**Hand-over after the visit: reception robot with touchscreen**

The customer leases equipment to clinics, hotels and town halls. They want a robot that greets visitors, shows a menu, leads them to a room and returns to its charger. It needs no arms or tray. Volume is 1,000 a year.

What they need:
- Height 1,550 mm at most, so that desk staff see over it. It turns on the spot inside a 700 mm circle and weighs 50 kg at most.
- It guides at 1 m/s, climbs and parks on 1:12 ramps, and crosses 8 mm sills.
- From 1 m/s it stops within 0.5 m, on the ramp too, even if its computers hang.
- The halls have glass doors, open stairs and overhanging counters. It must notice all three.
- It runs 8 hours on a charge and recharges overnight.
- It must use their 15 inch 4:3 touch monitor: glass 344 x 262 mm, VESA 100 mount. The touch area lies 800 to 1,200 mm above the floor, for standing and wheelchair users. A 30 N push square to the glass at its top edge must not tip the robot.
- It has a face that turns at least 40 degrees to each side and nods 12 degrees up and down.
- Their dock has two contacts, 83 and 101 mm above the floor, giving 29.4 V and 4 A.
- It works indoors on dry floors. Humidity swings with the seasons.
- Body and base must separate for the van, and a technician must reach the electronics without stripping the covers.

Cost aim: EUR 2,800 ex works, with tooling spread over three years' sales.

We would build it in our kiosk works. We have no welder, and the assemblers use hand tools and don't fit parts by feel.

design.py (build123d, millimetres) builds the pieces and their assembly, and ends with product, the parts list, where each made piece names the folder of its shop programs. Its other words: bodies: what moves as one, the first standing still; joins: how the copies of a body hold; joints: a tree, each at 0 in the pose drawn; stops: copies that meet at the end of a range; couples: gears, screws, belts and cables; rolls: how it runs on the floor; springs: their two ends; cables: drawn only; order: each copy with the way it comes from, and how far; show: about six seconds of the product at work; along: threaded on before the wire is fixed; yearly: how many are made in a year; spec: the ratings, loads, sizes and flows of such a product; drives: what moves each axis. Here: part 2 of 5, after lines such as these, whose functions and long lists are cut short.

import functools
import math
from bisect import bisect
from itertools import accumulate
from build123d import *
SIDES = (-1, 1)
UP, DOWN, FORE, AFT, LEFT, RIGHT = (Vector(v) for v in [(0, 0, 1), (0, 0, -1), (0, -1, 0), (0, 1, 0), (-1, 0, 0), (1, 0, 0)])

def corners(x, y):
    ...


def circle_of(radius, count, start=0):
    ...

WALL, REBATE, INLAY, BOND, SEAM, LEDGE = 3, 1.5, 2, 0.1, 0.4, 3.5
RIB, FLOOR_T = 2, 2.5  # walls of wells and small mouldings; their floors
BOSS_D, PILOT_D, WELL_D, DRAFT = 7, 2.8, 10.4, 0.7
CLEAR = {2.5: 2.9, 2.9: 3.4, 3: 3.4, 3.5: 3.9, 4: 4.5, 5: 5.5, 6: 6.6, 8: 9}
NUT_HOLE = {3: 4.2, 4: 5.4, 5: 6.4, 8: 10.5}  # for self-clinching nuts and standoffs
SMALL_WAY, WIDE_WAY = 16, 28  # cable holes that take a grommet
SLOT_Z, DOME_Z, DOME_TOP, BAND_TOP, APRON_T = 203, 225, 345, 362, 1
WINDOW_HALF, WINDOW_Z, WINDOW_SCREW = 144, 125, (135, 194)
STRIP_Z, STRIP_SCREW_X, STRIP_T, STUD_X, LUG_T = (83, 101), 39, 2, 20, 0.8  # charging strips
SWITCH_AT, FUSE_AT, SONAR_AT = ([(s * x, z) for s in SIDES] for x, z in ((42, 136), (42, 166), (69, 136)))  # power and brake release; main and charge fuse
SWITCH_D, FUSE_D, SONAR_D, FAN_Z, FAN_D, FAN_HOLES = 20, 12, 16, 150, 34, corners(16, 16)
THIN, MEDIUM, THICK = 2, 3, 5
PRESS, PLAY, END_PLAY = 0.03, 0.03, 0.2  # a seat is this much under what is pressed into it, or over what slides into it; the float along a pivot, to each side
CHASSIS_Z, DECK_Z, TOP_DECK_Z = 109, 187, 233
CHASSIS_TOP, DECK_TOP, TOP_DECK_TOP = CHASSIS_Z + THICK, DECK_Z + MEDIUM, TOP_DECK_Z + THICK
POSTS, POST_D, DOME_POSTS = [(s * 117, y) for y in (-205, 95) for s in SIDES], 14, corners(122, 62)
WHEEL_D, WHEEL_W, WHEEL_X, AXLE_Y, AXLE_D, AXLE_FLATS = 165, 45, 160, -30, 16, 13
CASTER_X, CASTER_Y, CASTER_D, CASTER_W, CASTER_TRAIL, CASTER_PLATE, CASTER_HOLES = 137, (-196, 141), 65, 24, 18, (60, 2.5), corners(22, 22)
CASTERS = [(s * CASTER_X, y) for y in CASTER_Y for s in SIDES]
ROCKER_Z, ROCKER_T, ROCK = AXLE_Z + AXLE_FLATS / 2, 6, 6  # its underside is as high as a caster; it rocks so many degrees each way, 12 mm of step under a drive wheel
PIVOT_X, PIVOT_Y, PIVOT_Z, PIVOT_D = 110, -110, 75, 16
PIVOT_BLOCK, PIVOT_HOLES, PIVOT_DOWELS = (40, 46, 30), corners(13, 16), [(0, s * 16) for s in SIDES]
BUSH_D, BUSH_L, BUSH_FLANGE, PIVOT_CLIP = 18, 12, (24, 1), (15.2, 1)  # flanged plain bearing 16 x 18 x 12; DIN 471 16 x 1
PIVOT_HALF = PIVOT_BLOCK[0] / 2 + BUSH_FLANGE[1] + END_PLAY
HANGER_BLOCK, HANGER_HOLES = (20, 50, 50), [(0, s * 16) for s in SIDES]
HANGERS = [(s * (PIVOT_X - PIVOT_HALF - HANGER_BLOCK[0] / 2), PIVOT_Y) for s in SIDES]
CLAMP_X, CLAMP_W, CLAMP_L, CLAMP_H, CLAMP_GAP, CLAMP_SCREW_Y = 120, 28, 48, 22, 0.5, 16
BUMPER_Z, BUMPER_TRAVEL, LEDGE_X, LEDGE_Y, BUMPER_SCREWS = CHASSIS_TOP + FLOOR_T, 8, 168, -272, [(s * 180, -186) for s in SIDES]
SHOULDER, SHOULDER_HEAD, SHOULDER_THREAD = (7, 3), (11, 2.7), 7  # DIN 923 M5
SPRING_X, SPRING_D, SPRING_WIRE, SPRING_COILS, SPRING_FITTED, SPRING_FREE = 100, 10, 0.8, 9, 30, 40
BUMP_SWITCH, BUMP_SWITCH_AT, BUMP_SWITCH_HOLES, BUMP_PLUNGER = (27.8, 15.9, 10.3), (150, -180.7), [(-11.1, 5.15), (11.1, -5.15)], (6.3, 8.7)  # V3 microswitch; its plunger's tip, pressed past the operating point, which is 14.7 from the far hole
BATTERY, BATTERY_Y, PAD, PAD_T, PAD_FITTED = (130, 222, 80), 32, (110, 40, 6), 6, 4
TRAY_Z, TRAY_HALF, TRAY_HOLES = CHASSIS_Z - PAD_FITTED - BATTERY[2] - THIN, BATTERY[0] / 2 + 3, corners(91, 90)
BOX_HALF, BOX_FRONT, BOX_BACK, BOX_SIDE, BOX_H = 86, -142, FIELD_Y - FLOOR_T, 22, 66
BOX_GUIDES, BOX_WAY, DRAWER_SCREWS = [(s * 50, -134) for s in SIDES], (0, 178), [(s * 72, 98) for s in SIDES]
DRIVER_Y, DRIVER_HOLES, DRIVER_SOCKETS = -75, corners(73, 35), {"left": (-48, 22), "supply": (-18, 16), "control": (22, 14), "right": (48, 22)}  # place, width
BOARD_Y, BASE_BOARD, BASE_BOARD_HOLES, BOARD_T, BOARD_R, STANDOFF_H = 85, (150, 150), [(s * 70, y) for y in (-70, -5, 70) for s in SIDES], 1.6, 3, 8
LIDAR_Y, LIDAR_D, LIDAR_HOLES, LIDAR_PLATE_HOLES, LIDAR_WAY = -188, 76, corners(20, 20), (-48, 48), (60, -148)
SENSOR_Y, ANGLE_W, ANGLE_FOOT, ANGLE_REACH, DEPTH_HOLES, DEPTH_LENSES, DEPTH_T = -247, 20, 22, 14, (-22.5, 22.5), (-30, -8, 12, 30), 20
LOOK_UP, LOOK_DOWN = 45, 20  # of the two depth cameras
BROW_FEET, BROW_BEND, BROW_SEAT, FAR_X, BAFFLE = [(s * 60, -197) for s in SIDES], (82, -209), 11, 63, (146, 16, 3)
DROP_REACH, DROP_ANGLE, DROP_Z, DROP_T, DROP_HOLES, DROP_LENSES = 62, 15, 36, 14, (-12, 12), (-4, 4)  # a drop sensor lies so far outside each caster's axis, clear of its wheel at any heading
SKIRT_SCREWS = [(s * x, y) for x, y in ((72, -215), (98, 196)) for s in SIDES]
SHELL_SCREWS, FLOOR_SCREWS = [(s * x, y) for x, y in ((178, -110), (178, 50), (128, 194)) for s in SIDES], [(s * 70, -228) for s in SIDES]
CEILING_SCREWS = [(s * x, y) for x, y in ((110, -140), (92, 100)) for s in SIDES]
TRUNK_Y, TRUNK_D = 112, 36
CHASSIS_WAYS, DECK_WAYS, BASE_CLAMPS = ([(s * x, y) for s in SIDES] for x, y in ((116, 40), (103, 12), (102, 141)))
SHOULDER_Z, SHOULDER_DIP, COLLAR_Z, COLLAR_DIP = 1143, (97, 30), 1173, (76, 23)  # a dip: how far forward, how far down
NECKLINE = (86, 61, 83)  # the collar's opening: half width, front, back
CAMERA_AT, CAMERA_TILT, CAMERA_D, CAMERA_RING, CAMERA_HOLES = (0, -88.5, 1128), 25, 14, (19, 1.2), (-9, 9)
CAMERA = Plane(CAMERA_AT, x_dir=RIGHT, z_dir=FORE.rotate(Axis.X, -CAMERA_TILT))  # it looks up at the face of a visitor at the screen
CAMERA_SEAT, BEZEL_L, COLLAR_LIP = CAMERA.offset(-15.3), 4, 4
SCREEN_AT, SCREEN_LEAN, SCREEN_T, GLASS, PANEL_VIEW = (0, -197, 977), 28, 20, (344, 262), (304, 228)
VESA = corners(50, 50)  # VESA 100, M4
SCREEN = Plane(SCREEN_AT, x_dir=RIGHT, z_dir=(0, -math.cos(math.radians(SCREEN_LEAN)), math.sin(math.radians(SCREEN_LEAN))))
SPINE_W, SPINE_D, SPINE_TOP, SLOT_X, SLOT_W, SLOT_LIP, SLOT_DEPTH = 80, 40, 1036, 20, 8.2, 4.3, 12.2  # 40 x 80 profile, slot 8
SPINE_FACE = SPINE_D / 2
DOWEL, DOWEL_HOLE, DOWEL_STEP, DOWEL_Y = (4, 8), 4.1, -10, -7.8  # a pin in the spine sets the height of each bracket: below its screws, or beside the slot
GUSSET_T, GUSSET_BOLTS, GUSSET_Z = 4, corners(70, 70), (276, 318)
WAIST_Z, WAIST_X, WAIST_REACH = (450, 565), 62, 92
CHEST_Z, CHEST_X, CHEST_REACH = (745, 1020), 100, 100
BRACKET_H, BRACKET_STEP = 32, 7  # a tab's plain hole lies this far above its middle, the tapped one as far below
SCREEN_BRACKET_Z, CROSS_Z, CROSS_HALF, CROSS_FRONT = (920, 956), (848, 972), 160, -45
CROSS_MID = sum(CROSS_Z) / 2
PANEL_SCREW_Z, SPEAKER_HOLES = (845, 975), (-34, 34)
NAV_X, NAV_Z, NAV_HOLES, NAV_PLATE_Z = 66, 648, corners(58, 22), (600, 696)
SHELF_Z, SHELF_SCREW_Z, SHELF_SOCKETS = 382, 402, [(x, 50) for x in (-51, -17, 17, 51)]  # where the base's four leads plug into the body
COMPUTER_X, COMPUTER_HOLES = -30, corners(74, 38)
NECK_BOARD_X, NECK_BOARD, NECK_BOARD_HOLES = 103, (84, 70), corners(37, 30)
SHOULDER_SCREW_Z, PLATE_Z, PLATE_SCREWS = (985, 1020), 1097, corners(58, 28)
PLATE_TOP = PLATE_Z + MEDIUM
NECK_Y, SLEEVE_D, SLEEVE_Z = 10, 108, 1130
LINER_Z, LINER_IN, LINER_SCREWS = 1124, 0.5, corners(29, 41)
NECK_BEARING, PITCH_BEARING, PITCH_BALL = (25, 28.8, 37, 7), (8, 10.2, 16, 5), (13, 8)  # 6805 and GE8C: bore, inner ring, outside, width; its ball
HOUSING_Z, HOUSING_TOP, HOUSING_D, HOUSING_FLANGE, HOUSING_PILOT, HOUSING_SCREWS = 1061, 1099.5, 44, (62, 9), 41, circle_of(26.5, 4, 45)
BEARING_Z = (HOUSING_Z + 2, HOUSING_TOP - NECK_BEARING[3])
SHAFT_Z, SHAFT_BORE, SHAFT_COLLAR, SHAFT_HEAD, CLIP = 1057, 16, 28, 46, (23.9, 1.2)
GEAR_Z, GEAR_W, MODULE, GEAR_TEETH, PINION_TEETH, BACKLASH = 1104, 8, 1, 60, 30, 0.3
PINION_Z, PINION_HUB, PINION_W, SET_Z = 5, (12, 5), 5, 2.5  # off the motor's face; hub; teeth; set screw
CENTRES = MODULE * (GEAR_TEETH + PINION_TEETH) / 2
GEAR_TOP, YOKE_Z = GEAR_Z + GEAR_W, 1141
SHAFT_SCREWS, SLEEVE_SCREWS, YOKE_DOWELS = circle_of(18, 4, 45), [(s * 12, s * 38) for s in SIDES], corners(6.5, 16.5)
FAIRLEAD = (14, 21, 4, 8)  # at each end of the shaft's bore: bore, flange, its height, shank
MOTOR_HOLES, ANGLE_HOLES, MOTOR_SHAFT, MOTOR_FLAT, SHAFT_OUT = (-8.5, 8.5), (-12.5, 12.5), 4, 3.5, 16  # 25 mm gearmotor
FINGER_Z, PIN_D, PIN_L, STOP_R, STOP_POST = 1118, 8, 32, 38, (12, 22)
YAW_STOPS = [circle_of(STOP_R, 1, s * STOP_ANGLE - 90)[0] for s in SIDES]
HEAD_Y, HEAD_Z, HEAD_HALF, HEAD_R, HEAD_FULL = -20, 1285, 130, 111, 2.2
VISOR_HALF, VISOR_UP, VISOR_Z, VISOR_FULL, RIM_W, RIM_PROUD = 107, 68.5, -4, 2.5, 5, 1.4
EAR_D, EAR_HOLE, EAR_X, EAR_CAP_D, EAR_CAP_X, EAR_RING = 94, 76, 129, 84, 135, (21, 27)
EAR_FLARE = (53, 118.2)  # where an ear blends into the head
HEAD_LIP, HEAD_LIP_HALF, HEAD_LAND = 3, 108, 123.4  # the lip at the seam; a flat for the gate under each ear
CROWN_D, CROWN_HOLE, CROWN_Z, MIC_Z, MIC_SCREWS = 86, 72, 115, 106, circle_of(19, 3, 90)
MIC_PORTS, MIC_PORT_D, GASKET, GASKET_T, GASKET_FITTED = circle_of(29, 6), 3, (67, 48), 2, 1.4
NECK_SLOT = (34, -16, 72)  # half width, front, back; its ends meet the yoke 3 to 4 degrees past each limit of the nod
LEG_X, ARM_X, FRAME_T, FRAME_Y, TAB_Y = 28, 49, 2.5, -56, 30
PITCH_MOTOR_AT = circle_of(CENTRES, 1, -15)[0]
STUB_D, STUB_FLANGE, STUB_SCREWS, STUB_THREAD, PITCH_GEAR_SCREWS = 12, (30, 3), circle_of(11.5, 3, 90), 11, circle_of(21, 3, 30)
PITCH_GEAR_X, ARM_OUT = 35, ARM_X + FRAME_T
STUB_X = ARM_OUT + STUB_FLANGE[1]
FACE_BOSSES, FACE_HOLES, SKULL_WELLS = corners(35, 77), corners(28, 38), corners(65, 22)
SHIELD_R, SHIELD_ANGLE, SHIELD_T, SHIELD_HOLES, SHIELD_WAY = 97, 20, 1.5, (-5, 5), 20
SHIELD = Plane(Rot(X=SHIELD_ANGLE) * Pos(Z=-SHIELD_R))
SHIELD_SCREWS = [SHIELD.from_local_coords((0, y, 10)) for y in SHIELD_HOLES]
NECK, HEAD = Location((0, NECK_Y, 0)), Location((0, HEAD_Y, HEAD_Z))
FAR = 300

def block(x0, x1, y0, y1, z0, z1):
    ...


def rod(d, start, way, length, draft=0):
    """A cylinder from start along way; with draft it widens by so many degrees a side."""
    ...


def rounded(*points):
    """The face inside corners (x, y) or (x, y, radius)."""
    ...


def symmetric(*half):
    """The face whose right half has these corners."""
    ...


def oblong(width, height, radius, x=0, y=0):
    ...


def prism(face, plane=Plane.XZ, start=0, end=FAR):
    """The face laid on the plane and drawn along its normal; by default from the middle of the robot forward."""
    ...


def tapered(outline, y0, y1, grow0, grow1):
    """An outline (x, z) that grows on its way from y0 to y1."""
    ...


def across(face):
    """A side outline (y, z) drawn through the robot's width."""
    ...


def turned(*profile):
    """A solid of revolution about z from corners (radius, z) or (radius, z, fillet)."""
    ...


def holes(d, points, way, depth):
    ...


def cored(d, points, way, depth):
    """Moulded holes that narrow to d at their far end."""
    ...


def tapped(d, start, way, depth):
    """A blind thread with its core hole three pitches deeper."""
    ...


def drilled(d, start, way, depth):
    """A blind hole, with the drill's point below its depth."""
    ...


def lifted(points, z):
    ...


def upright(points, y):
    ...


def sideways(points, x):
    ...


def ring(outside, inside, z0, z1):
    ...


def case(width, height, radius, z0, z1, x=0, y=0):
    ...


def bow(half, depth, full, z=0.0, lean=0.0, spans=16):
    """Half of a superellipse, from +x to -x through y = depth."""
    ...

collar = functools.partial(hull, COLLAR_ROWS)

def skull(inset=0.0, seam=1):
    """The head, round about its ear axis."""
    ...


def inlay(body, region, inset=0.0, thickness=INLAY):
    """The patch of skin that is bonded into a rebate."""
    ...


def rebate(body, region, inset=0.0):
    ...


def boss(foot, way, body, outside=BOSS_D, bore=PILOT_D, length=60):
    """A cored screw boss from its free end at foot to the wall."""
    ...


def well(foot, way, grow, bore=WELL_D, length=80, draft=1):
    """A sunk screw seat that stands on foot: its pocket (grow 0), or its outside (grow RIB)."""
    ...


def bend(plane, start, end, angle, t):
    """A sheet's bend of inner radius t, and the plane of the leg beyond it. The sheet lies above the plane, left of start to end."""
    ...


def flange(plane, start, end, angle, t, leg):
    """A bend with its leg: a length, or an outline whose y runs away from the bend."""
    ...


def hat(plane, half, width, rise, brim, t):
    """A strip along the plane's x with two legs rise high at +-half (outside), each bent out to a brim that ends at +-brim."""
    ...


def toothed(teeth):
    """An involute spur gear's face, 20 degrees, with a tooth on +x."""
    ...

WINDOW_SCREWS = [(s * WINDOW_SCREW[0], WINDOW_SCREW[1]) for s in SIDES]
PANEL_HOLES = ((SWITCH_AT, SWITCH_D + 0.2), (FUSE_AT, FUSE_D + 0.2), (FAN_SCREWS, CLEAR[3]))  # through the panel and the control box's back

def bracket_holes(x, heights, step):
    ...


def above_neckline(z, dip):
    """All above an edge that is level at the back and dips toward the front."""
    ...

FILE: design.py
def screen_tub(inset):
    sizes = lambda k: oblong(GLASS[0] + 2 * k, GLASS[1] + 2 * k, 2 + max(k, 0)).outer_wire()
    rim = RIB + 0.6 - inset
    return Solid.make_loft([sizes(rim - 0.4).moved(Pos(Z=-SCREEN_T + inset * FLOOR_T / RIB)), sizes(rim).moved(Pos(Z=inset))])


def make_screen_housing():
    with BuildPart() as part:
        add(screen_tub(0))
        add(screen_tub(RIB), mode=Mode.SUBTRACT)
        add(holes(CLEAR[4], lifted(VESA, -SCREEN_T), UP, 5) + [prism(oblong(50, 30, 6), Plane.XY, -SCREEN_T, 0)], mode=Mode.SUBTRACT)
    return part.part


def neckline(grow, low, high, draft=1.0):
    """The collar's opening, wider toward the top."""
    half, front, back = NECKLINE
    sections = [(z, grow + (z - COLLAR_Z) * math.tan(math.radians(draft))) for z in (low, high)]
    return Solid.make_loft([Wire([bow(half + k, depth, 2.1, z) for depth in (-front - k, back + k)]) for z, k in sections])


def collar_lip():
    """The spigot under the collar's top, which centres it round its liner."""
    inside = LINER_IN + RIB + 0.15
    wall = neckline(inside + RIB, LINER_Z, COLLAR_Z + 5, DRAFT) - neckline(inside, LINER_Z - 1, COLLAR_Z + 6, -DRAFT)
    return wall & above_neckline(COLLAR_Z - FLOOR_T - COLLAR_LIP, COLLAR_DIP)


def collar_moulding():
    (ring_d, proud), top = CAMERA_RING, above_neckline(COLLAR_Z, COLLAR_DIP)
    with BuildPart() as part:
        add(collar() - top)
        fillet([edge for edge in part.edges() if edge.length > 100 and edge.bounding_box().min.Z > SHOULDER_Z], 3)
        add(above_neckline(SHOULDER_Z + SEAM, SHOULDER_DIP), mode=Mode.INTERSECT)
        add((collar(FLOOR_T) - above_neckline(COLLAR_Z - FLOOR_T, COLLAR_DIP)) - collar_lip(), mode=Mode.SUBTRACT)
        add(neckline(0, LINER_Z, COLLAR_Z + 10), mode=Mode.SUBTRACT)
        add(CAMERA * turned((0, -1.5), (ring_d / 2 + 1, -1.5), (ring_d / 2 - 0.4, proud, 1), (0, proud)))
    return part.part


def make_collar():
    with BuildPart() as part:
        add(collar_moulding())
        add(rod(CAMERA_D, CAMERA.offset(-8).origin, CAMERA.z_dir, 16), mode=Mode.SUBTRACT)
    return part.part


def make_collar_liner():
    feet = [foot + NECK.position for foot in lifted(LINER_SCREWS, PLATE_TOP)]
    with BuildPart() as part:
        add(neckline(LINER_IN + RIB, LINER_Z, COLLAR_Z + 5))
        add(above_neckline(COLLAR_Z - FLOOR_T - BOND, COLLAR_DIP), mode=Mode.SUBTRACT)
        add(neckline(LINER_IN, LINER_Z + FLOOR_T, COLLAR_Z + 10), mode=Mode.SUBTRACT)
        add([rod(8, foot, UP, LINER_Z - PLATE_TOP + 1, DRAFT) for foot in feet])
        add(cored(CLEAR[3], feet, UP, 30) + [rod(SHAFT_HEAD + 4, (0, NECK_Y, LINER_Z), UP, 5)], mode=Mode.SUBTRACT)
    return part.part


def sleeve_cup(inset):
    return rod(SLEEVE_D - 1 - 2 * inset, (0, 0, SLEEVE_Z + inset), UP, 100, 1.1)


def sleeve_saddle():
    return skull(-3, -1).moved(NECK.inverse() * HEAD)


def make_neck_sleeve():
    feet = lifted(SLEEVE_SCREWS, YOKE_Z)
    with BuildPart() as part:
        add(sleeve_cup(0))
        add(sleeve_cup(FLOOR_T), mode=Mode.SUBTRACT)
        add(sleeve_saddle(), mode=Mode.SUBTRACT)
        add([rod(BOSS_D, foot, DOWN, YOKE_Z - SLEEVE_Z - 1, DRAFT) for foot in feet])
        add(holes(PILOT_D, feet, DOWN, 12) + [rod(SHAFT_HEAD + 0.6, (0, 0, SLEEVE_Z), UP, 5)], mode=Mode.SUBTRACT)
    return part.part


# ---- Head covers
def visor_outline(grow=0):
    return Face(Wire([bow(VISOR_HALF + grow, s * (VISOR_UP + grow), VISOR_FULL) for s in SIDES])).moved(Pos(0, VISOR_Z))


def head_openings():
    half, front, back = NECK_SLOT
    return [rod(EAR_HOLE, (-FAR, 0, 0), RIGHT, 2 * FAR), rod(CROWN_HOLE, (0, 0, 60), UP, 100), prism(symmetric((half, front, 6), (half + 1, 0), (half, back, 6)), Plane.XY, -150, -50)]


def head_section(inset, half, y0, y1):
    """The head's outline at its seam, drawn straight from y0 to y1."""
    outline = Face(Wire([bow(HEAD_HALF - inset, s * (HEAD_R - inset), HEAD_FULL) for s in SIDES]))
    return prism(outline, Plane.XZ, -y1, -y0) & block(-half, half, -FAR, FAR, -FAR, FAR)


def make_head_front():
    with BuildPart() as part:
        add(skull() & block(-HEAD_LAND, HEAD_LAND, -FAR, -SEAM / 2, -FAR, FAR))
        add(skull(-RIM_PROUD) & tapered(visor_outline, -30, -120, RIM_W + 1, RIM_W - 0.8))
        add(skull(WALL), mode=Mode.SUBTRACT)
        add(rebate(skull, prism(visor_outline(0.2))), mode=Mode.SUBTRACT)
        add(head_section(REBATE + BOND, HEAD_LIP_HALF, -1, HEAD_LIP - SEAM / 2) - head_section(WALL - BOND, FAR, -2, 5))  # the lip inside the back's wall
        add([prism(visor_outline(-LEDGE)), *head_openings()], mode=Mode.SUBTRACT)
        add([boss(foot, FORE, skull(WALL - 0.8), length=30) for foot in upright(FACE_BOSSES, FRAME_Y)])
    return part.part


def make_head_back():
    feet = upright(SKULL_WELLS, TAB_Y)
    with BuildPart() as part:
        add(skull(0, -1) & block(-FAR, FAR, SEAM / 2, FAR, -FAR, FAR))
        add(skull(WALL, -1), mode=Mode.SUBTRACT)
        add([head_section(REBATE - BOND / 2, HEAD_LIP_HALF + SEAM, -1, HEAD_LIP + SEAM / 2), *head_openings()], mode=Mode.SUBTRACT)
        add([well(foot, AFT, RIB) & skull(WALL - 0.8, -1) for foot in feet])
        add([well(foot, AFT, 0) for foot in feet] + holes(CLEAR[4], feet, AFT, 5), mode=Mode.SUBTRACT)
    return part.part


def make_visor():
    with BuildPart() as part:
        add(inlay(skull, prism(visor_outline())))
    return part.part


EAR_FOOT = Vector(0, 0, STUB_X)


def make_ear_base():
    """Along z, outward. Its spigot sits in the head shells, and a screw at the foot of its well holds it to the stub shaft."""
    r, floor, spigot, (foot_r, foot_x) = EAR_D / 2, EAR_X - RIB, EAR_HOLE / 2 - 0.3, EAR_FLARE
    with BuildPart() as part:
        add(turned((0, EAR_X), (0, floor), (r - RIB - 0.2, floor), (r - RIB + 0.6, 122), (foot_r, foot_x), (foot_r - 0.1, foot_x + 1.2), (r + 0.3, 123.2, 4), (r - 0.6, EAR_X, 2)))
        add(turned((spigot - 1.5, floor), (spigot - 1.3, 119), (spigot - 0.6, 119), (spigot - 0.1, 120), (spigot, floor)))
        add(well(EAR_FOOT, UP, RIB, length=floor - STUB_X + 1, draft=DRAFT))
        add([well(EAR_FOOT, UP, 0, draft=DRAFT), rod(CLEAR[4], EAR_FOOT, UP, 5), rod(8, (0, 14, floor), UP, RIB)], mode=Mode.SUBTRACT)
    return part.part


def make_ear_cap():
    r = EAR_CAP_D / 2
    with BuildPart() as part:
        add(turned((0, EAR_CAP_X), (0, EAR_CAP_X - RIB), (r - RIB - 0.2, EAR_CAP_X - RIB, 2), (r - RIB, EAR_X), (r, EAR_X), (r - 0.2, EAR_CAP_X, 4)))
        with BuildSketch(Plane.XY.offset(EAR_CAP_X)):  # ways for the key and the light
            Circle(2)
            with PolarLocations(sum(EAR_RING) / 2, 12):
                SlotOverall(8, 3, rotation=90)
        extrude(amount=-RIB, mode=Mode.SUBTRACT)
    return part.part


def make_ear_light():
    inner, outer = EAR_RING
    with BuildPart() as part:
        add(turned((inner, EAR_CAP_X), (outer, EAR_CAP_X), (outer - 0.2, EAR_CAP_X + WALL, 0.8), (inner + 0.2, EAR_CAP_X + WALL, 0.8)))
    return part.part


def crown(inset):
    r, top = CROWN_D / 2 - inset, CROWN_Z - inset
    return turned((0, 95), (r + 0.4, 95), (r, top - 3, 2.6 - inset), (r / 2, top, 120), (0, top))


def make_crown_cap():
    with BuildPart() as part:
        add(crown(0))
        add(crown(RIB), mode=Mode.SUBTRACT)
        add(skull(-BOND), mode=Mode.SUBTRACT)
        add([boss(foot, UP, crown(1), 5.5, 2.2, 14) for foot in lifted(MIC_SCREWS, MIC_Z)])
        add([rod(MIC_PORT_D + 2 * RIB, foot, UP, 12, DRAFT) & crown(1) for foot in lifted(MIC_PORTS, MIC_Z + GASKET_FITTED)])  # a duct to each microphone
        add(cored(MIC_PORT_D, lifted(MIC_PORTS, MIC_Z), UP, CROWN_Z - MIC_Z), mode=Mode.SUBTRACT)
    return part.part


def make_microphone_gasket():
    """Seals each duct to its microphone's port."""
    with BuildPart() as part:
        with BuildSketch():
            Circle(GASKET[0] / 2)
            pierce([(0, 0)], GASKET[1])
            pierce(MIC_PORTS, MIC_PORT_D)
        extrude(amount=GASKET_T)
    return part.part


# ---- Chassis
def pierce(spots, d):
    """Round holes in the sketch that is open."""
    with Locations(*spots):
        Circle(d / 2, mode=Mode.SUBTRACT)


def spread(centres, pattern):
    return [(x + u, y + v) for x, y in centres for u, v in pattern]


def along_x(offsets):
    return [(x, 0) for x in offsets]


def paired(width, height, radius, x, y):
    return [oblong(width, height, radius, s * x, y) for s in SIDES]


CASTER_SCREWS = [spread([caster], CASTER_HOLES) for caster in CASTERS]
BACK_CASTER_SCREWS, HANGER_SCREWS, TRAY_SCREWS = CASTER_SCREWS[2] + CASTER_SCREWS[3], spread(HANGERS, HANGER_HOLES), spread([(0, BATTERY_Y)], TRAY_HOLES)
BUMP_SWITCH_SCREWS = [(s * x, y) for s in SIDES for x, y in spread([BUMP_SWITCH_AT], BUMP_SWITCH_HOLES)]
DRAWER_FEET, WINDOW_FEET = [(x, BOX_BACK - ANGLE_REACH) for x, _ in DRAWER_SCREWS], [(x, SENSOR_Y + ANGLE_REACH) for x, _ in WINDOW_SCREWS]
LIDAR_SCREWS, LIDAR_PLATE_SCREWS = spread([(0, LIDAR_Y)], LIDAR_HOLES), spread([(0, LIDAR_Y)], along_x(LIDAR_PLATE_HOLES))
DRIVER_STUDS, BASE_BOARD_SCREWS = spread([(0, DRIVER_Y)], DRIVER_HOLES), spread([(0, BOARD_Y)], BASE_BOARD_HOLES)
SPRING_Y, SINK_D = LEDGE_Y + SPRING_FITTED, 13.5


def make_chassis_plate():
    """The lidar comes down through the fork at its front. Two prongs carry the bumper's springs and end its travel; its front edge backs the bumper in a hard knock."""
    (fork, fork_y), notch, wheel_x, wheel_y = LIDAR_WAY, SPRING_D / 2 + 3.5, WHEEL_X - WHEEL_W / 2 - 3.5, WHEEL_D / 2 + 6
    with BuildPart() as part:
        with BuildSketch():
            add(symmetric((fork, fork_y, 6), (fork, -277.5, 3), (126, -276, 100), (176, -258, 48), (192, -196, 100), (194, AXLE_Y - wheel_y, 6), (wheel_x, AXLE_Y - wheel_y, 6),
                          (wheel_x, AXLE_Y + wheel_y, 6), (194, AXLE_Y + wheel_y, 6), (189, BOX_BACK - 2.5, 52), (46, BOX_BACK - 2.5, 3), (46, 152, 6)))
            add(paired(2 * notch, 60, 1, SPRING_X, SPRING_Y - 30), mode=Mode.SUBTRACT)
            add(paired(THICK, 2 * (SPRING_FITTED - BUMPER_TRAVEL), 1, SPRING_X, SPRING_Y))
            add([oblong(140, 86, 12, y=-37), oblong(140, 72, 12, y=94), *paired(44, 30, 8, 158, -146), *paired(34, 44, 8, 150, -224)], mode=Mode.SUBTRACT)  # to save weight
            pierce(POSTS + HANGER_SCREWS, CLEAR[6])
            pierce(BACK_CASTER_SCREWS + TRAY_SCREWS + BUMPER_SCREWS + BOX_GUIDES, 5)
            pierce(SKIRT_SCREWS + DRAWER_FEET, 4)
            pierce(BUMP_SWITCH_SCREWS, 3)
            pierce(CHASSIS_WAYS, WIDE_WAY)
        extrude(amount=THICK)
        for spots, z, way in ((POSTS, 0, UP), (HANGER_SCREWS, THICK, DOWN)):
            add([rod(SINK_D, spot, way, (SINK_D - CLEAR[6]) / 2, -45) for spot in lifted(spots, z)], mode=Mode.SUBTRACT)
    return part.part


def make_lidar_deck():
    front = SENSOR_Y + 2 * THIN
    with BuildPart() as part:
        with BuildSketch():
            add(symmetric((166, front, 30), (182, -190, 100), (186, -130, 100), (186, 90, 100), (182, 204, 58)))
            add([oblong(270, 96, 20, y=-80), oblong(150, 76, 20, y=40), *paired(96, 60, 16, 106, 146)], mode=Mode.SUBTRACT)  # to save weight
            pierce(POSTS, CLEAR[6])
            pierce(SHELL_SCREWS + LIDAR_PLATE_SCREWS + WINDOW_FEET, NUT_HOLE[4])
            pierce(FLOOR_SCREWS, CLEAR[3.5])
            pierce([(0, LIDAR_Y)], LIDAR_D + 2)
            pierce([(0, TRUNK_Y)], TRUNK_D)
            pierce(DECK_WAYS, WIDE_WAY)
        extrude(amount=MEDIUM)
    return part.part


TONGUE_HALF, TONGUE_Y, TONGUE_DROP = 30, -36, 39
TONGUE_BEND, TONGUE = bend(Plane.XY, (-TONGUE_HALF, TONGUE_Y), (TONGUE_HALF, TONGUE_Y), -90, THIN)
LOW_FACE = bend(TONGUE, (TONGUE_HALF, TONGUE_DROP), (-TONGUE_HALF, TONGUE_DROP), LOOK_UP, THIN)[1]
LOW_SEAT = LOW_FACE.location * Pos(0, 21, THIN)  # of the camera on its plate


def make_lidar_plate():
    """With the skirt off and its two screws out, it comes down through the chassis with the lidar. Its tongue carries the depth camera that looks up at counters and table edges."""
    x = LIDAR_PLATE_HOLES[1] + 8
    with BuildPart() as part:
        with BuildSketch():
            add(symmetric((TONGUE_HALF, TONGUE_Y), (TONGUE_HALF, -27), (x, -27, 8), (x, 27, 8)))
            pierce(along_x(LIDAR_PLATE_HOLES), CLEAR[4])
            pierce(LIDAR_HOLES, CLEAR[3])
            pierce([(0, 0)], WIDE_WAY)
        extrude(amount=THIN)
        add([TONGUE_BEND, prism(symmetric((TONGUE_HALF, 0), (TONGUE_HALF, TONGUE_DROP)), TONGUE, 0, THIN)])
        add(flange(TONGUE, (TONGUE_HALF, TONGUE_DROP), (-TONGUE_HALF, TONGUE_DROP), LOOK_UP, THIN, 32))
        add(camera_holes(LOW_SEAT), mode=Mode.SUBTRACT)
    return part.part


def camera_holes(seat):
    """For a depth camera's two screws and its plug."""
    return [seat * cut for cut in (*holes(CLEAR[3], lifted(along_x(DEPTH_HOLES), 0), DOWN, THIN), case(22, 12, 5, -THIN, 0))]


BROW_EDGE = ((-BROW_BEND[0], BROW_BEND[1]), BROW_BEND)
HIGH_SEAT = bend(Plane.XY, *BROW_EDGE, 90 - LOOK_DOWN, THIN)[1].location * Pos(Y=BROW_SEAT) * Rot(Y=180)
LOW_CAMERA, HIGH_CAMERA = Pos(0, LIDAR_Y, DECK_Z - THIN) * LOW_SEAT, Pos(Z=TOP_DECK_Z - THIN) * HIGH_SEAT
FAR_HOLES = [s * FAR_X + x for s in SIDES for x in DROP_HOLES]
FAR_DROPS = [HIGH_CAMERA * Pos(s * FAR_X, 0, DEPTH_T - DROP_T) for s in SIDES]


def make_camera_bracket():
    """Behind the brow: a depth camera watches the floor, and beside it, on standoffs that bring all lenses into one plane, two drop sensors look 0.7 m ahead of the casters."""
    x, y = BROW_BEND
    with BuildPart() as part:
        with BuildSketch():
            add(symmetric((x, y), (x, y + 21, 4)))
            pierce(BROW_FEET, CLEAR[4])
        extrude(amount=THIN)
        add(flange(Plane.XY, *BROW_EDGE, 90 - LOOK_DOWN, THIN, 2 * BROW_SEAT + 2))
        add(camera_holes(HIGH_SEAT) + [HIGH_SEAT * hole for hole in holes(NUT_HOLE[3], lifted(along_x(FAR_HOLES), 0), DOWN, THIN)], mode=Mode.SUBTRACT)
    return part.part


def make_top_deck():
    x, y = BROW_BEND[0] + 4, BROW_BEND[1] + 2
    with BuildPart() as part:
        with BuildSketch():
            add(symmetric((x, y, 3), (x, -218, 3), (133, -218, 14), (133, -45, 6), (96, -45, 6), (96, 45, 6), (133, 45, 6), (133, 110, 14), (40, 110, 12), (24, 140, 16)))
            pierce(POSTS, CLEAR[6])
            pierce(DOME_POSTS, CLEAR[4])
            pierce(GUSSET_BOLTS, NUT_HOLE[8])
            pierce(CEILING_SCREWS + BROW_FEET, 4)
            add(symmetric((86, -182, 14), (62, -96, 14)), mode=Mode.SUBTRACT)
            pierce([(0, TRUNK_Y)], TRUNK_D)
        extrude(amount=THICK)
    return part.part


POST_L, SLOT_POST_L, DOME_POST_L = DECK_Z - CHASSIS_TOP, TOP_DECK_Z - DECK_TOP, DOME_TOP - WALL - TOP_DECK_TOP
CASTER_POST_L, POST_THREAD, DOME_POST_D, DOME_POST_THREAD, EDGE = CHASSIS_Z - ROCKER_Z, 16, 10, 12, 0.5


def post(d, length, thread, depth):
    with BuildPart() as part:
        Cylinder(d / 2, length, align=(Align.CENTER, Align.CENTER, Align.MIN))
        chamfer(part.edges().filter_by(GeomType.CIRCLE), EDGE)
        add([tapped(thread, (0, 0, 0), UP, depth), tapped(thread, (0, 0, length), DOWN, depth)] if depth else rod(CLEAR[thread], (0, 0, 0), UP, length), mode=Mode.SUBTRACT)
    return part.part


def make_chassis_post():
    return post(POST_D, POST_L, 6, POST_THREAD)


def make_slot_post():
    return post(POST_D, SLOT_POST_L, 6, 0)


def make_dome_post():
    return post(DOME_POST_D, DOME_POST_L, 4, DOME_POST_THREAD)


def make_caster_post():
    return post(POST_D, CASTER_POST_L, 5, 0)


def make_spring():
    with BuildPart() as part:
        with BuildSketch():
            Circle(SPRING_D / 2)
            Circle(SPRING_D / 2 - SPRING_WIRE, mode=Mode.SUBTRACT)
        extrude(amount=SPRING_FITTED)
    return part.part


CLAMP_SCREWS, CORNER_R, AXLE_SLOT, HANGER_THREAD = [(0, s * CLAMP_SCREW_Y) for s in SIDES], 4, AXLE_D + 0.1, 14


def make_rocker():
    """As it lies on the right; the left one is the same piece turned over. Pivot block, axle clamp and caster are screwed to its underside."""
    pad, (wide, long, _), outer = CASTER_PLATE[0] / 2, PIVOT_BLOCK, CLAMP_X + CLAMP_W / 2
    (x, y), inner, tail = CASTERS[1], PIVOT_X - wide / 2, AXLE_Y + CLAMP_L / 2
    with BuildPart() as part:
        with BuildSketch():
            add(rounded((x - pad, y - pad, 6), (x + pad, y - pad, 6), (x + pad, y + pad, 10), (outer, PIVOT_Y - long / 2, 20), (outer, tail, CORNER_R), (outer - CLAMP_W, tail, CORNER_R),
                        (inner + 12, PIVOT_Y + long / 2 + 2, 3), (inner, PIVOT_Y + long / 2, 3), (inner, PIVOT_Y - long / 2, 10), (x - pad, y + pad, 20)))
            pierce(CASTER_SCREWS[1] + spread([(PIVOT_X, PIVOT_Y)], PIVOT_HOLES) + spread([(CLAMP_X, AXLE_Y)], CLAMP_SCREWS), 5)
            pierce(spread([(PIVOT_X, PIVOT_Y)], PIVOT_DOWELS), DOWEL_HOLE)
            pierce([(x + 5, y)], 28)
        extrude(amount=ROCKER_T)
    return part.part


def bored_block(size, top, bore):
    """A piece of flat bar about its bore, which runs along x and has a lead-in at each end."""
    wide, long, high = size
    r = bore / 2
    way = turned((0, 0), (r + EDGE, 0), (r, EDGE), (r, wide - EDGE), (r + EDGE, wide), (0, wide))
    return block(-wide / 2, wide / 2, -long / 2, long / 2, top - high, top) - Plane.YZ.offset(-wide / 2) * way

def make_pivot_block():
    top = ROCKER_Z - PIVOT_Z
    with BuildPart() as part:
        add(bored_block(PIVOT_BLOCK, top, BUSH_D))
        add(holes(CLEAR[5], lifted(PIVOT_HOLES, top), DOWN, PIVOT_BLOCK[2]), mode=Mode.SUBTRACT)
        add([drilled(DOWEL[0] - PRESS, spot, DOWN, DOWEL[1] / 2 + 1) for spot in lifted(PIVOT_DOWELS, top)], mode=Mode.SUBTRACT)
    return part.part


def make_hanger():
    """Two carry the pivot shaft under the chassis plate. They are tightened with the shaft in, and a set screw in each holds it."""
    top = CHASSIS_Z - PIVOT_Z
    with BuildPart() as part:
        add(bored_block(HANGER_BLOCK, top, PIVOT_D))
        add([tapped(6, spot, DOWN, HANGER_THREAD) for spot in lifted(HANGER_HOLES, top)] + [rod(6, (0, 0, 0), DOWN, HANGER_BLOCK[2])], mode=Mode.SUBTRACT)
    return part.part


CLIP_X, CLIP_LAND, PIVOT_GROOVE = PIVOT_X + PIVOT_HALF, 2.3, 1.1  # for a DIN 471 ring 16 x 1
PIVOT_L = 2 * (CLIP_X + PIVOT_CLIP[1] + CLIP_LAND)


def make_pivot_shaft():
    """Bright bar h9, with a groove for a circlip at each end."""
    r, root, groove = (PIVOT_D - PLAY) / 2, PIVOT_CLIP[0] / 2, (CLIP_LAND, CLIP_LAND + PIVOT_GROOVE)
    end = [(0, 0), (r - EDGE, 0), (r, EDGE), (r, groove[0]), (root, groove[0]), (root, groove[1]), (r, groove[1])]
    with BuildPart() as part:
        add(turned(*end, *[(a, PIVOT_L - z) for a, z in reversed(end)]))
    return part.part


def make_axle_clamp():
    """Stands off the rocker, so that its screws squeeze the axle's flats."""
    with BuildPart() as part:
        with BuildSketch():
            RectangleRounded(CLAMP_W, CLAMP_L, CORNER_R)
            pierce(CLAMP_SCREWS, CLEAR[5])
        extrude(amount=CLAMP_H - CLAMP_GAP)
        add(block(-CLAMP_W, CLAMP_W, -AXLE_SLOT / 2, AXLE_SLOT / 2, CLAMP_H - AXLE_FLATS, CLAMP_H), mode=Mode.SUBTRACT)
    return part.part


def make_battery_tray():
    """Screwed to the chassis from below: with the skirt off, it comes down with the battery."""
    rise, y = CHASSIS_Z - TRAY_Z, BATTERY[1] / 2 - 1.5
    with BuildPart() as part:
        add(hat(Plane.XY, TRAY_HALF, 2 * y, rise, TRAY_HOLES[-1][0] + 8, THIN))
        for s in SIDES:
            add(flange(Plane.XY, (s * 45, s * y), (-s * 45, s * y), 90, THIN, 26))
        add(holes(CLEAR[5], lifted(TRAY_HOLES, rise), DOWN, THIN) + [across(oblong(150, 44, 12, y=rise / 2 + 6))], mode=Mode.SUBTRACT)
    return part.part


def make_battery_pad():
    with BuildPart() as part:
        with BuildSketch():
            RectangleRounded(*PAD)
        extrude(amount=PAD_T)
    return part.part


def make_control_box():
    """Two forks at its front slide under shoulder screws. With the switch panel's two screws out it draws back 220 mm, on the slack of its leads, and lays the board and its fuse bare."""
    x, back, fork = BOX_HALF - 2 * THIN, BOX_BACK - 2 * THIN, SHOULDER[0] / 2 + 0.3
    floor, wall = [(x, BOX_FRONT), (x, back), (-x, back), (-x, BOX_FRONT)], lambda spots: upright([(a, z - CHASSIS_TOP) for a, z in spots], BOX_BACK)
    with BuildPart() as part:
        with BuildSketch():
            add(rounded(*floor))
            with Locations(*BOX_GUIDES):
                add(symmetric((fork + 6, -10), (fork, -3), (fork, 5, fork - 0.5)), mode=Mode.SUBTRACT)
            pierce(BASE_BOARD_SCREWS, NUT_HOLE[3])
            pierce(DRIVER_STUDS, 3 - PRESS)
            pierce([BOX_WAY], WIDE_WAY)
        extrude(amount=THIN)
        for a, b, high in zip(floor, floor[1:], (BOX_SIDE, BOX_H, BOX_SIDE)):
            add(flange(Plane.XY, a, b, 90, THIN, high - 2 * THIN))
        for spots, d in (*PANEL_HOLES, (SONAR_AT, SONAR_D + 1), ([(0, FAN_Z)], FAN_D + 2)):
            add(holes(d, wall(spots), FORE, THIN), mode=Mode.SUBTRACT)
    return part.part


def angle_bracket(rise, hole, rim):
    """The outside of its corner lies along x: its foot runs toward +y, and its leg has a hole so high up."""
    x = ANGLE_W / 2
    with BuildPart() as part:
        with BuildSketch():
            add(symmetric((x, 2 * THIN), (x, ANGLE_FOOT, 3)))
            pierce([(0, ANGLE_REACH)], CLEAR[4])
        extrude(amount=THIN)
        add(flange(Plane.XY, (-x, 2 * THIN), (x, 2 * THIN), 90, THIN, rise + rim - 2 * THIN))
        add(rod(hole, (0, 0, rise), AFT, THIN), mode=Mode.SUBTRACT)
    return part.part


def make_window_angle():
    return angle_bracket(WINDOW_SCREW[1] - DECK_Z + THIN, NUT_HOLE[3], 6)


def make_drawer_angle():
    return angle_bracket(CHASSIS_Z - DRAWER_SCREWS[0][1], NUT_HOLE[4], 7)


def make_charging_strip():
    """Its screws only hold it. The current leaves by a stud, on which lug, wave washer and nut clamp metal to metal."""
    with BuildPart() as part:
        with BuildSketch():
            SlotOverall(2 * STRIP_SCREW_X + 14, 12)
            pierce(along_x([-STRIP_SCREW_X, STRIP_SCREW_X]), CLEAR[3])
            pierce([(-STUD_X, 0)], 3 - PRESS)
        extrude(amount=STRIP_T)
    return part.part


def board(size, fixings):
    with BuildPart() as part:
        with BuildSketch():
            RectangleRounded(*size, BOARD_R)
            pierce(fixings, 3.2)
        extrude(amount=BOARD_T)
    return part.part


def make_base_board():
    return board(BASE_BOARD, BASE_BOARD_HOLES)


def make_neck_board():
    return board(NECK_BOARD, NECK_BOARD_HOLES)


# ---- Torso frame
def spine_section():
    """The outline and the voids of the 40 x 80 profile, as lists of corners."""
    slot = [(SLOT_W / 2, 0), (SLOT_W / 2, SLOT_LIP), (10, SLOT_LIP), (10, 6.5), (4, SLOT_DEPTH)]
    slot = [(-u, v) for u, v in slot] + slot[::-1]
    x, y = SPINE_W / 2, SPINE_FACE
    half = [*[(c + u, v - y) for c in (-SLOT_X, SLOT_X) for u, v in slot], (x - 1.5, -y), (x, 1.5 - y), *[(x - v, u) for u, v in slot], (x, y - 1.5), (x - 1.5, y)]
    core = [(6, -16), (6, -12), (13, -4), (13, 4), (6, 12), (6, 16)]
    ports = [[(s * SLOT_X + u, v) for u, v in circle_of(3.7, 8, 22.5)] for s in SIDES]
    ends = [[(a + u, b + v) for u, v in circle_of(3.5, 4, 45)] for a, b in corners(x - 4.8, y - 4.8)]
    return half + [(-a, -b) for a, b in half], [core + [(-a, -b) for a, b in core], *ports, *ends]


SPINE_L = SPINE_TOP - TOP_DECK_TOP
SCREEN_DOWEL_Z, SHOULDER_DOWEL_Z = sum(SCREEN_BRACKET_Z) / 2, sum(SHOULDER_SCREW_Z) / 2
SPINE_DOWELS = [  # the place on the spine's face, and the way that it looks
    *[(Vector(0, way.Y * SPINE_FACE, z + DOWEL_STEP), way) for way, more in ((FORE, ()), (AFT, CROSS_Z[:1])) for z in WAIST_Z + CHEST_Z + more],
    *[(Vector(s * SPINE_W / 2, y, z), RIGHT * s) for s in SIDES for y, z in ((DOWEL_Y, SCREEN_DOWEL_Z), (s * DOWEL_Y, SHOULDER_DOWEL_Z))]]


def make_spine():
    outline, voids = spine_section()
    with BuildPart() as part:
        with BuildSketch():
            add(rounded(*outline))
            add([rounded(*void) for void in voids], mode=Mode.SUBTRACT)
        extrude(amount=SPINE_L)
        add([rod(DOWEL[0] - PRESS, spot - UP * TOP_DECK_TOP, -way, 5) for spot, way in SPINE_DOWELS], mode=Mode.SUBTRACT)
    return part.part


def on_slots(heights):
    return [(s * SLOT_X, z) for z in heights for s in SIDES]


def make_gusset():
    (x, y), start = GUSSET_BOLTS[-1], SPINE_FACE + 2 * GUSSET_T
    top = GUSSET_Z[1] + 18 - TOP_DECK_TOP - 2 * GUSSET_T
    with BuildPart() as part:
        with BuildSketch():
            add(symmetric((x + 15, start), (x + 15, y + 15, 10)))
            pierce(GUSSET_BOLTS[2:], CLEAR[8])
        extrude(amount=GUSSET_T)
        add(flange(Plane.XY, (-x - 15, start), (x + 15, start), 90, GUSSET_T, symmetric((x + 15, 0), (x + 15, 20, 10), (SPINE_W / 2, top, 10))))
        add(holes(CLEAR[6], upright(on_slots([z - TOP_DECK_TOP for z in GUSSET_Z]), SPINE_FACE), AFT, GUSSET_T), mode=Mode.SUBTRACT)
    return part.part


SHELF_SCREWS = on_slots([SHELF_SCREW_Z])


def make_plug_shelf():
    """Behind the waist's back. With its four plugs pulled and the gussets' four screws out, the body lifts off the base."""
    (x, y), half, start = SHELF_SOCKETS[-1], SLOT_X + 10, SPINE_FACE + 2 * THIN
    with BuildPart() as part:
        with BuildSketch():
            add(symmetric((half, start), (half, start + 6), (x + 17, start + 6, 8), (x + 17, y + 18, 8)))
            pierce(SHELF_SOCKETS, SWITCH_D + 0.2)
        extrude(amount=THIN)
        add(flange(Plane.XY, (-half, start), (half, start), 90, THIN, SHELF_SCREW_Z - SHELF_Z + 6))
        add(holes(CLEAR[6], [spot - UP * SHELF_Z for spot in upright(SHELF_SCREWS, SPINE_FACE)], AFT, THIN), mode=Mode.SUBTRACT)
    return part.part


def shell_bracket(x, reach):
    """The plain holes take a front shell's screws from inside; a back shell's go from outside into press nuts in the others."""
    rise = reach - SPINE_FACE
    with BuildPart() as part:
        add(hat(Plane.XY, x - 14, BRACKET_H, rise, x + 9, THIN))
        add(holes(CLEAR[6], lifted(on_slots([0]), 0), UP, THIN) + [rod(DOWEL_HOLE, (0, DOWEL_STEP, 0), UP, THIN)], mode=Mode.SUBTRACT)
        for d, step in ((CLEAR[3.5], BRACKET_STEP), (NUT_HOLE[4], -BRACKET_STEP)):
            add(holes(d, lifted(bracket_holes(x, [0], step), rise), DOWN, THIN), mode=Mode.SUBTRACT)
    return part.part


def make_waist_bracket():
    return shell_bracket(WAIST_X, WAIST_REACH)


def make_chest_bracket():
    return shell_bracket(CHEST_X, CHEST_REACH)


def make_right_screen_bracket():
    """Screwed to the screen first, then slid into the chest until its fork stops on a pin, and screwed to the spine's side."""
    back, low, high, cheek = 14, SCREEN_BRACKET_Z[0] - 13, SCREEN_BRACKET_Z[1] + 12, Plane.YZ.offset(SPINE_W / 2)
    top, bottom = (tuple(SCREEN.from_local_coords((0, s * (VESA[-1][1] + 10), -SCREEN_T - 2 * THIN)))[1:] for s in (1, -1))
    with BuildPart() as part:
        with BuildSketch(cheek):
            add(rounded((back, low, 4), (back, high, 4), (-32, high, 10), top, bottom, (-120, low, 10)))
            pierce([(0, z) for z in SCREEN_BRACKET_Z], CLEAR[6])
            pierce([(-100, 950)], 48)
            with Locations(Location((0, SCREEN_DOWEL_Z), -90)):
                add(symmetric((DOWEL_HOLE / 2, DOWEL_Y - DOWEL[0] / 2, 1), (DOWEL_HOLE / 2, back - 6), (5, back)), mode=Mode.SUBTRACT)
        extrude(amount=THIN)
        add(flange(cheek, top, bottom, 90, THIN, 16))
        add([rod(CLEAR[4], SCREEN.from_local_coords((u, v, -SCREEN_T)), -SCREEN.z_dir, THIN) for u, v in VESA], mode=Mode.SUBTRACT)
    return part.part


def make_left_screen_bracket():
    with BuildPart() as part:
        mirror(make_right_screen_bracket(), about=Plane.YZ)
    return part.part


NAV_SCREWS, NAV_PLATE_SCREWS = [(NAV_X + v, NAV_Z + u) for u, v in NAV_HOLES], [(SLOT_X, z) for z in NAV_PLATE_Z]


def make_computer_plate():
    """Carries the navigation computer beside the spine, behind the waist's back."""
    left, right = SLOT_X - 8, NAV_SCREWS[-1][0] + 8
    with BuildPart() as part:
        with BuildSketch(Plane.XZ.offset(-SPINE_FACE - MEDIUM)):
            add(oblong(right - left, 2 * NAV_HOLES[-1][0] + 14, 6, (left + right) / 2, NAV_Z))
            add(oblong(40, 90, 10, NAV_X, NAV_Z), mode=Mode.SUBTRACT)
            pierce(NAV_PLATE_SCREWS, CLEAR[6])
            pierce(NAV_SCREWS, 3)
        extrude(amount=MEDIUM)
    return part.part


COMPUTER_SCREWS, NECK_BOARD_SCREWS = spread([(COMPUTER_X, CROSS_MID)], COMPUTER_HOLES), spread([(NECK_BOARD_X, CROSS_MID)], NECK_BOARD_HOLES)
SPEAKER_SCREWS = [(0, CROSS_MID + z) for z in SPEAKER_HOLES]
CROSS_BACK, CROSS_WAYS, SIDE_WAY = SPINE_FACE + THIN, [(s * 128, CROSS_MID + 58) for s in SIDES], (-28, CROSS_MID + 66)


def make_cross_member():
    x, low, high, web = CROSS_HALF - 2 * THIN, CROSS_MID - 82, CROSS_MID + 82, Plane.XZ.offset(-CROSS_BACK)
    with BuildPart() as part:
        with BuildSketch(web):
            add(symmetric((x, low), (x, high)))
            pierce(on_slots(CROSS_Z), CLEAR[6])
            pierce([(0, CROSS_Z[0] + DOWEL_STEP)], DOWEL_HOLE)
            pierce(COMPUTER_SCREWS + NECK_BOARD_SCREWS, NUT_HOLE[3])
            pierce(CROSS_WAYS, WIDE_WAY)
        extrude(amount=THIN)
        for a, b in (((x, low), (x, high)), ((-x, high), (-x, low))):
            add(flange(web, a, b, 90, THIN, CROSS_BACK - 2 * THIN - CROSS_FRONT))
        for d, spots in ((NUT_HOLE[4], [(0, z) for z in PANEL_SCREW_Z]), (NUT_HOLE[3], SPEAKER_SCREWS), (SMALL_WAY, [SIDE_WAY])):
            add(holes(d, sideways(spots, -FAR), RIGHT, 2 * FAR), mode=Mode.SUBTRACT)
        add([rod(d, (-FAR, 0, z), RIGHT, 2 * FAR) for d, z in zip((18, 12), SCREEN_BRACKET_Z)], mode=Mode.SUBTRACT)  # a key reaches the screen's screws here; the lower takes the speaker's plug
    return part.part


def make_shoulder_angle():
    y, low, top, side = PLATE_SCREWS[-1][1] + 10, SHOULDER_SCREW_Z[0] - 13, PLATE_Z - 2 * MEDIUM, Plane.YZ.offset(SPINE_W / 2)
    with BuildPart() as part:
        with BuildSketch(side):
            add(symmetric((SPINE_FACE - 1, low, 4), (SPINE_FACE - 1, SPINE_TOP + 10, 10), (y, top - 18, 10), (y, top)))
            pierce([(0, z) for z in SHOULDER_SCREW_Z], CLEAR[6])
            pierce([(DOWEL_Y, SHOULDER_DOWEL_Z)], DOWEL_HOLE)
        extrude(amount=MEDIUM)
        add(flange(side, (y, top), (-y, top), 90, MEDIUM, 22))
        add(holes(CLEAR[5], lifted(PLATE_SCREWS, PLATE_Z), DOWN, MEDIUM), mode=Mode.SUBTRACT)
    return part.part


YAW_MOTOR_AT, YAW_SENSOR_AT = (0, CENTRES), (0, -CENTRES)
YAW_MOTOR_SCREWS, YAW_SENSOR_SCREWS = spread([YAW_MOTOR_AT], along_x(MOTOR_HOLES)), spread([YAW_SENSOR_AT], along_x(ANGLE_HOLES))
CAMERA_SCREWS = [CAMERA_SEAT.from_local_coords((x, 0, 0)) for x in CAMERA_HOLES]


def make_shoulder_plate():
    """About the neck's axis; its front tab carries the camera. Four screws from below free it with collar, neck and head."""
    shift, wide = NECK.position + UP * PLATE_Z, PLATE_SCREWS[-1][0] + 10
    pivot = CAMERA_SEAT.origin - shift - CAMERA.z_dir * 2 * MEDIUM  # the tab's bend has its axis so far behind the camera's seat, and further down
    tab = (pivot.Z - 2 * MEDIUM) / CAMERA.y_dir.Z
    front = pivot.Y - tab * CAMERA.y_dir.Y
    with BuildPart() as part:
        with BuildSketch():
            add(symmetric((30, front, 8), (wide, -50, 10), (wide, 30, 10), (32, 64, 10)))
            pierce([(0, 0)], HOUSING_PILOT + 0.2)
            pierce(HOUSING_SCREWS, CLEAR[4])
            pierce([YAW_MOTOR_AT, YAW_SENSOR_AT], 7.5)
            pierce(YAW_MOTOR_SCREWS + YAW_SENSOR_SCREWS, CLEAR[3])
            pierce(LINER_SCREWS, 3)
            pierce(YAW_STOPS, CLEAR[6])
            pierce([(x, y - NECK_Y) for x, y in PLATE_SCREWS], NUT_HOLE[5])
        extrude(amount=MEDIUM)
        add(flange(Plane.XY, (-16, front), (16, front), 90 + CAMERA_TILT, MEDIUM, tab + 7))
        add(holes(2.5, [spot - shift for spot in CAMERA_SCREWS], -CAMERA.z_dir, MEDIUM), mode=Mode.SUBTRACT)
    return part.part


# ---- Neck and head frame
HOUSING_L, SHAFT_L = HOUSING_TOP - HOUSING_Z, YOKE_Z - SHAFT_Z
HOUSING_LIP, SHAFT_THREAD, STOP_THREAD = 34, 10, 12
K5, H7 = 0.008, 0.02  # interference of a neck bearing on its shaft; its play in the housing
SPACER = (SHAFT_COLLAR, NECK_BEARING[0] + 0.1, BEARING_Z[1] - BEARING_Z[0] - NECK_BEARING[3])


def housing_outside():
    """Radius and height, from the lower end up."""
    body, rim, pilot, seat = HOUSING_D / 2, HOUSING_FLANGE[0] / 2, HOUSING_PILOT / 2, PLATE_Z - HOUSING_Z
    under = seat - HOUSING_FLANGE[1]
    return [(body - EDGE, 0), (body, EDGE), (body, under), (rim, under), (rim, seat), (pilot, seat), (pilot, HOUSING_L - EDGE), (pilot - EDGE, HOUSING_L)]


def housing_inside():
    """Radius and height, from the upper end down: an H7 seat for each 6805 bearing, and between them a shoulder, 0.1 shorter than the spacer, that holds the head both ways."""
    bore, lip, upper, lower = (NECK_BEARING[2] + H7) / 2, HOUSING_LIP / 2, BEARING_Z[1] - HOUSING_Z, BEARING_Z[0] + NECK_BEARING[3] + 0.1 - HOUSING_Z
    return [(bore + EDGE, HOUSING_L), (bore, HOUSING_L - EDGE), (bore, upper), (lip, upper), (lip, lower), (bore, lower), (bore, EDGE), (bore + EDGE, 0)]


def make_neck_housing():
    with BuildPart() as part:
        add(turned(*housing_outside(), *housing_inside()))
        add(holes(4, lifted(HOUSING_SCREWS, PLATE_Z - HOUSING_Z), DOWN, HOUSING_FLANGE[1]), mode=Mode.SUBTRACT)
    return part.part


def make_bearing_spacer():
    outside, bore, length = SPACER
    with BuildPart() as part:
        add(ring(outside, bore, 0, length))
    return part.part


def make_stop_post():
    d, length = STOP_POST
    with BuildPart() as part:
        Cylinder(d / 2, length, align=(Align.CENTER, Align.CENTER, Align.MIN))
        chamfer(part.edges().filter_by(GeomType.CIRCLE), EDGE)
        add(tapped(6, (0, 0, 0), UP, STOP_THREAD), mode=Mode.SUBTRACT)
    return part.part


CLIP_TOP, CLIP_GROOVE = BEARING_Z[0] - SHAFT_Z, 1.5  # DIN 471 gives 1.3; the nearest grooving blade


def shaft_outside():
    """Radius and height, from the lower end up: two k5 seats with a relief between them, collar and head."""
    seat, collar_r, head = (NECK_BEARING[0] + K5) / 2, SHAFT_COLLAR / 2, SHAFT_HEAD / 2
    step, under, low, high = HOUSING_TOP - SHAFT_Z, GEAR_TOP - SHAFT_Z, CLIP_TOP + NECK_BEARING[3], BEARING_Z[1] - SHAFT_Z
    return [(seat - EDGE, 0), (seat, EDGE), (seat, low + 1), (seat - 0.1, low + 2), (seat - 0.1, high - 2), (seat, high - 1), (seat, step), (collar_r, step), (collar_r, under),
            (head, under), (head, SHAFT_L - EDGE), (head - EDGE, SHAFT_L)]


DOWEL_DEEP = DOWEL[1] - MEDIUM


def make_neck_shaft():
    with BuildPart() as part:
        add(turned(*shaft_outside(), (SHAFT_BORE / 2, SHAFT_L), (SHAFT_BORE / 2, 0)))
        add(turned((CLIP[0] / 2, CLIP_TOP - CLIP_GROOVE), (SHAFT_HEAD, CLIP_TOP - CLIP_GROOVE), (SHAFT_HEAD, CLIP_TOP), (CLIP[0] / 2, CLIP_TOP)), mode=Mode.SUBTRACT)  # for a DIN 471 ring
        add([tapped(4, spot, way, SHAFT_THREAD) for z, way in ((GEAR_TOP - SHAFT_Z, UP), (SHAFT_L, DOWN)) for spot in lifted(SHAFT_SCREWS, z)], mode=Mode.SUBTRACT)
        add(rod(PIN_D - PRESS, (0, 0, FINGER_Z - SHAFT_Z), FORE, SHAFT_HEAD), mode=Mode.SUBTRACT)
        add([drilled(DOWEL[0] - PRESS, spot, DOWN, DOWEL_DEEP + 1) for spot in lifted(YOKE_DOWELS, SHAFT_L)], mode=Mode.SUBTRACT)
    return part.part


def rim_room(teeth, z, way):
    """The coring inside a moulded gear's rim."""
    return rod(MODULE * (teeth - 2.5) - 2 * RIB - 0.4, (0, 0, z), way, GEAR_W, 1)


def make_yaw_gear():
    with BuildPart() as part:
        extrude(toothed(GEAR_TEETH), amount=GEAR_W)
        add(rim_room(GEAR_TEETH, GEAR_W - MEDIUM, DOWN), mode=Mode.SUBTRACT)
        add([rod(SHAFT_COLLAR + 0.1, (0, 0, 0), UP, GEAR_W), *holes(CLEAR[4] - 0.3, lifted(SHAFT_SCREWS, 0), UP, GEAR_W)], mode=Mode.SUBTRACT)
    return part.part


def make_pitch_gear():
    reach = ARM_X - PITCH_GEAR_X
    with BuildPart() as part:
        extrude(toothed(GEAR_TEETH), amount=GEAR_W)
        add(rim_room(GEAR_TEETH, FLOOR_T, UP), mode=Mode.SUBTRACT)
        add([rod(d, (x, y, reach), DOWN, reach - 1, DRAFT) for d, (x, y) in [(STUB_D + 2 * RIB, (0, 0)), *[(6, spot) for spot in PITCH_GEAR_SCREWS]]])
        add([rod(STUB_D + 0.1, (0, 0, reach), DOWN, reach, DRAFT), *[rod(2.3, spot, DOWN, reach, -DRAFT) for spot in lifted(PITCH_GEAR_SCREWS, reach)]], mode=Mode.SUBTRACT)
    return part.part


def make_pinion():
    """A set screw in its hub bears on the shaft's flat."""
    hub_d, hub_l = PINION_HUB
    with BuildPart() as part:
        extrude(toothed(PINION_TEETH).moved(Pos(Z=hub_l) * Rot(Z=180 / PINION_TEETH)), amount=PINION_W)
        add(rod(hub_d, (0, 0, 0), UP, hub_l))
        add([rod(MOTOR_SHAFT, (0, 0, 0), UP, hub_l + PINION_W), rod(3, (0, 0, SET_Z), RIGHT, hub_d)], mode=Mode.SUBTRACT)
    return part.part


NECK_IN_HEAD = (NECK_Y - HEAD_Y, YOKE_Z - HEAD_Z)
PITCH_MOTOR_SCREWS = [(PITCH_MOTOR_AT[0], PITCH_MOTOR_AT[1] + k) for k in MOTOR_HOLES]
PITCH_SENSOR_SCREWS = along_x(ANGLE_HOLES)


def yoke_cheek(s):
    """One side of the neck yoke, about the pitch axis: a foot on two pins of the neck shaft, and a leg with a bearing seat."""
    (y, z), x = NECK_IN_HEAD, LEG_X - MEDIUM
    foot, root = Plane.XY.offset(z), z + 2 * MEDIUM
    with BuildPart() as part:
        with BuildSketch(foot):
            with Locations((0, y)):
                add(rounded(*[(s * p[0], s * p[1], *p[2:]) for p in ((1, -22), (x, -22), (x, 24), (18, 46, 5), (5, 46, 5), (1, 22))]))
                pierce(SHAFT_SCREWS, CLEAR[4])
                pierce(SLEEVE_SCREWS, CLEAR[3.5])
                pierce(YOKE_DOWELS, DOWEL_HOLE)
                pierce([(0, 0)], FAIRLEAD[1] + 1)
        extrude(amount=MEDIUM)
        add(bend(foot, (s * x, y - s * 22), (s * x, y + s * 22), 90, MEDIUM)[0])
        with BuildSketch(Plane.YZ.offset(s * LEG_X)):
            add(rounded((y - 22, root), (y + 22, root), (y + 22, root + 10, 4), (y + 12, root + 20, 6), (y + 12, -92, 20), (65, -32, 14), (65, 10, 16), (-21, 21, 16), (-21, -32, 14),
                (y - 12, -92, 20),
                        (y - 12, root + 20, 6), (y - 22, root + 10, 4)))
            Circle((PITCH_BEARING[2] - PRESS) / 2, mode=Mode.SUBTRACT)
            pierce([(p.Y, p.Z) for p in SHIELD_SCREWS] + (PITCH_MOTOR_SCREWS if s > 0 else PITCH_SENSOR_SCREWS), CLEAR[3])
            pierce([PITCH_MOTOR_AT], 7.5 if s > 0 else 27)
        extrude(amount=s * MEDIUM)
    return part.part


def make_right_yoke_cheek():
    return yoke_cheek(1)


def make_left_yoke_cheek():
    return yoke_cheek(-1)


def make_neck_shield():
    """Ties the yoke's cheeks together, and covers the slot under the head as it nods."""
    x, y = LEG_X - 2 * SHIELD_T, 20
    with BuildPart() as part:
        with BuildSketch():
            Rectangle(2 * x, 2 * y)
            pierce([(0, 0)], SHIELD_WAY)
        extrude(amount=SHIELD_T)
        for s in SIDES:
            add(flange(Plane.XY, (s * x, -s * (y - 4)), (s * x, s * (y - 4)), 90, SHIELD_T, 13))
            add(flange(Plane.XY, (s * x, s * y), (-s * x, s * y), 26, SHIELD_T, 45))
        add([rod(NUT_HOLE[3], SHIELD.to_local_coords(spot + LEFT * FAR), RIGHT, 2 * FAR) for spot in SHIELD_SCREWS], mode=Mode.SUBTRACT)
    return part.part
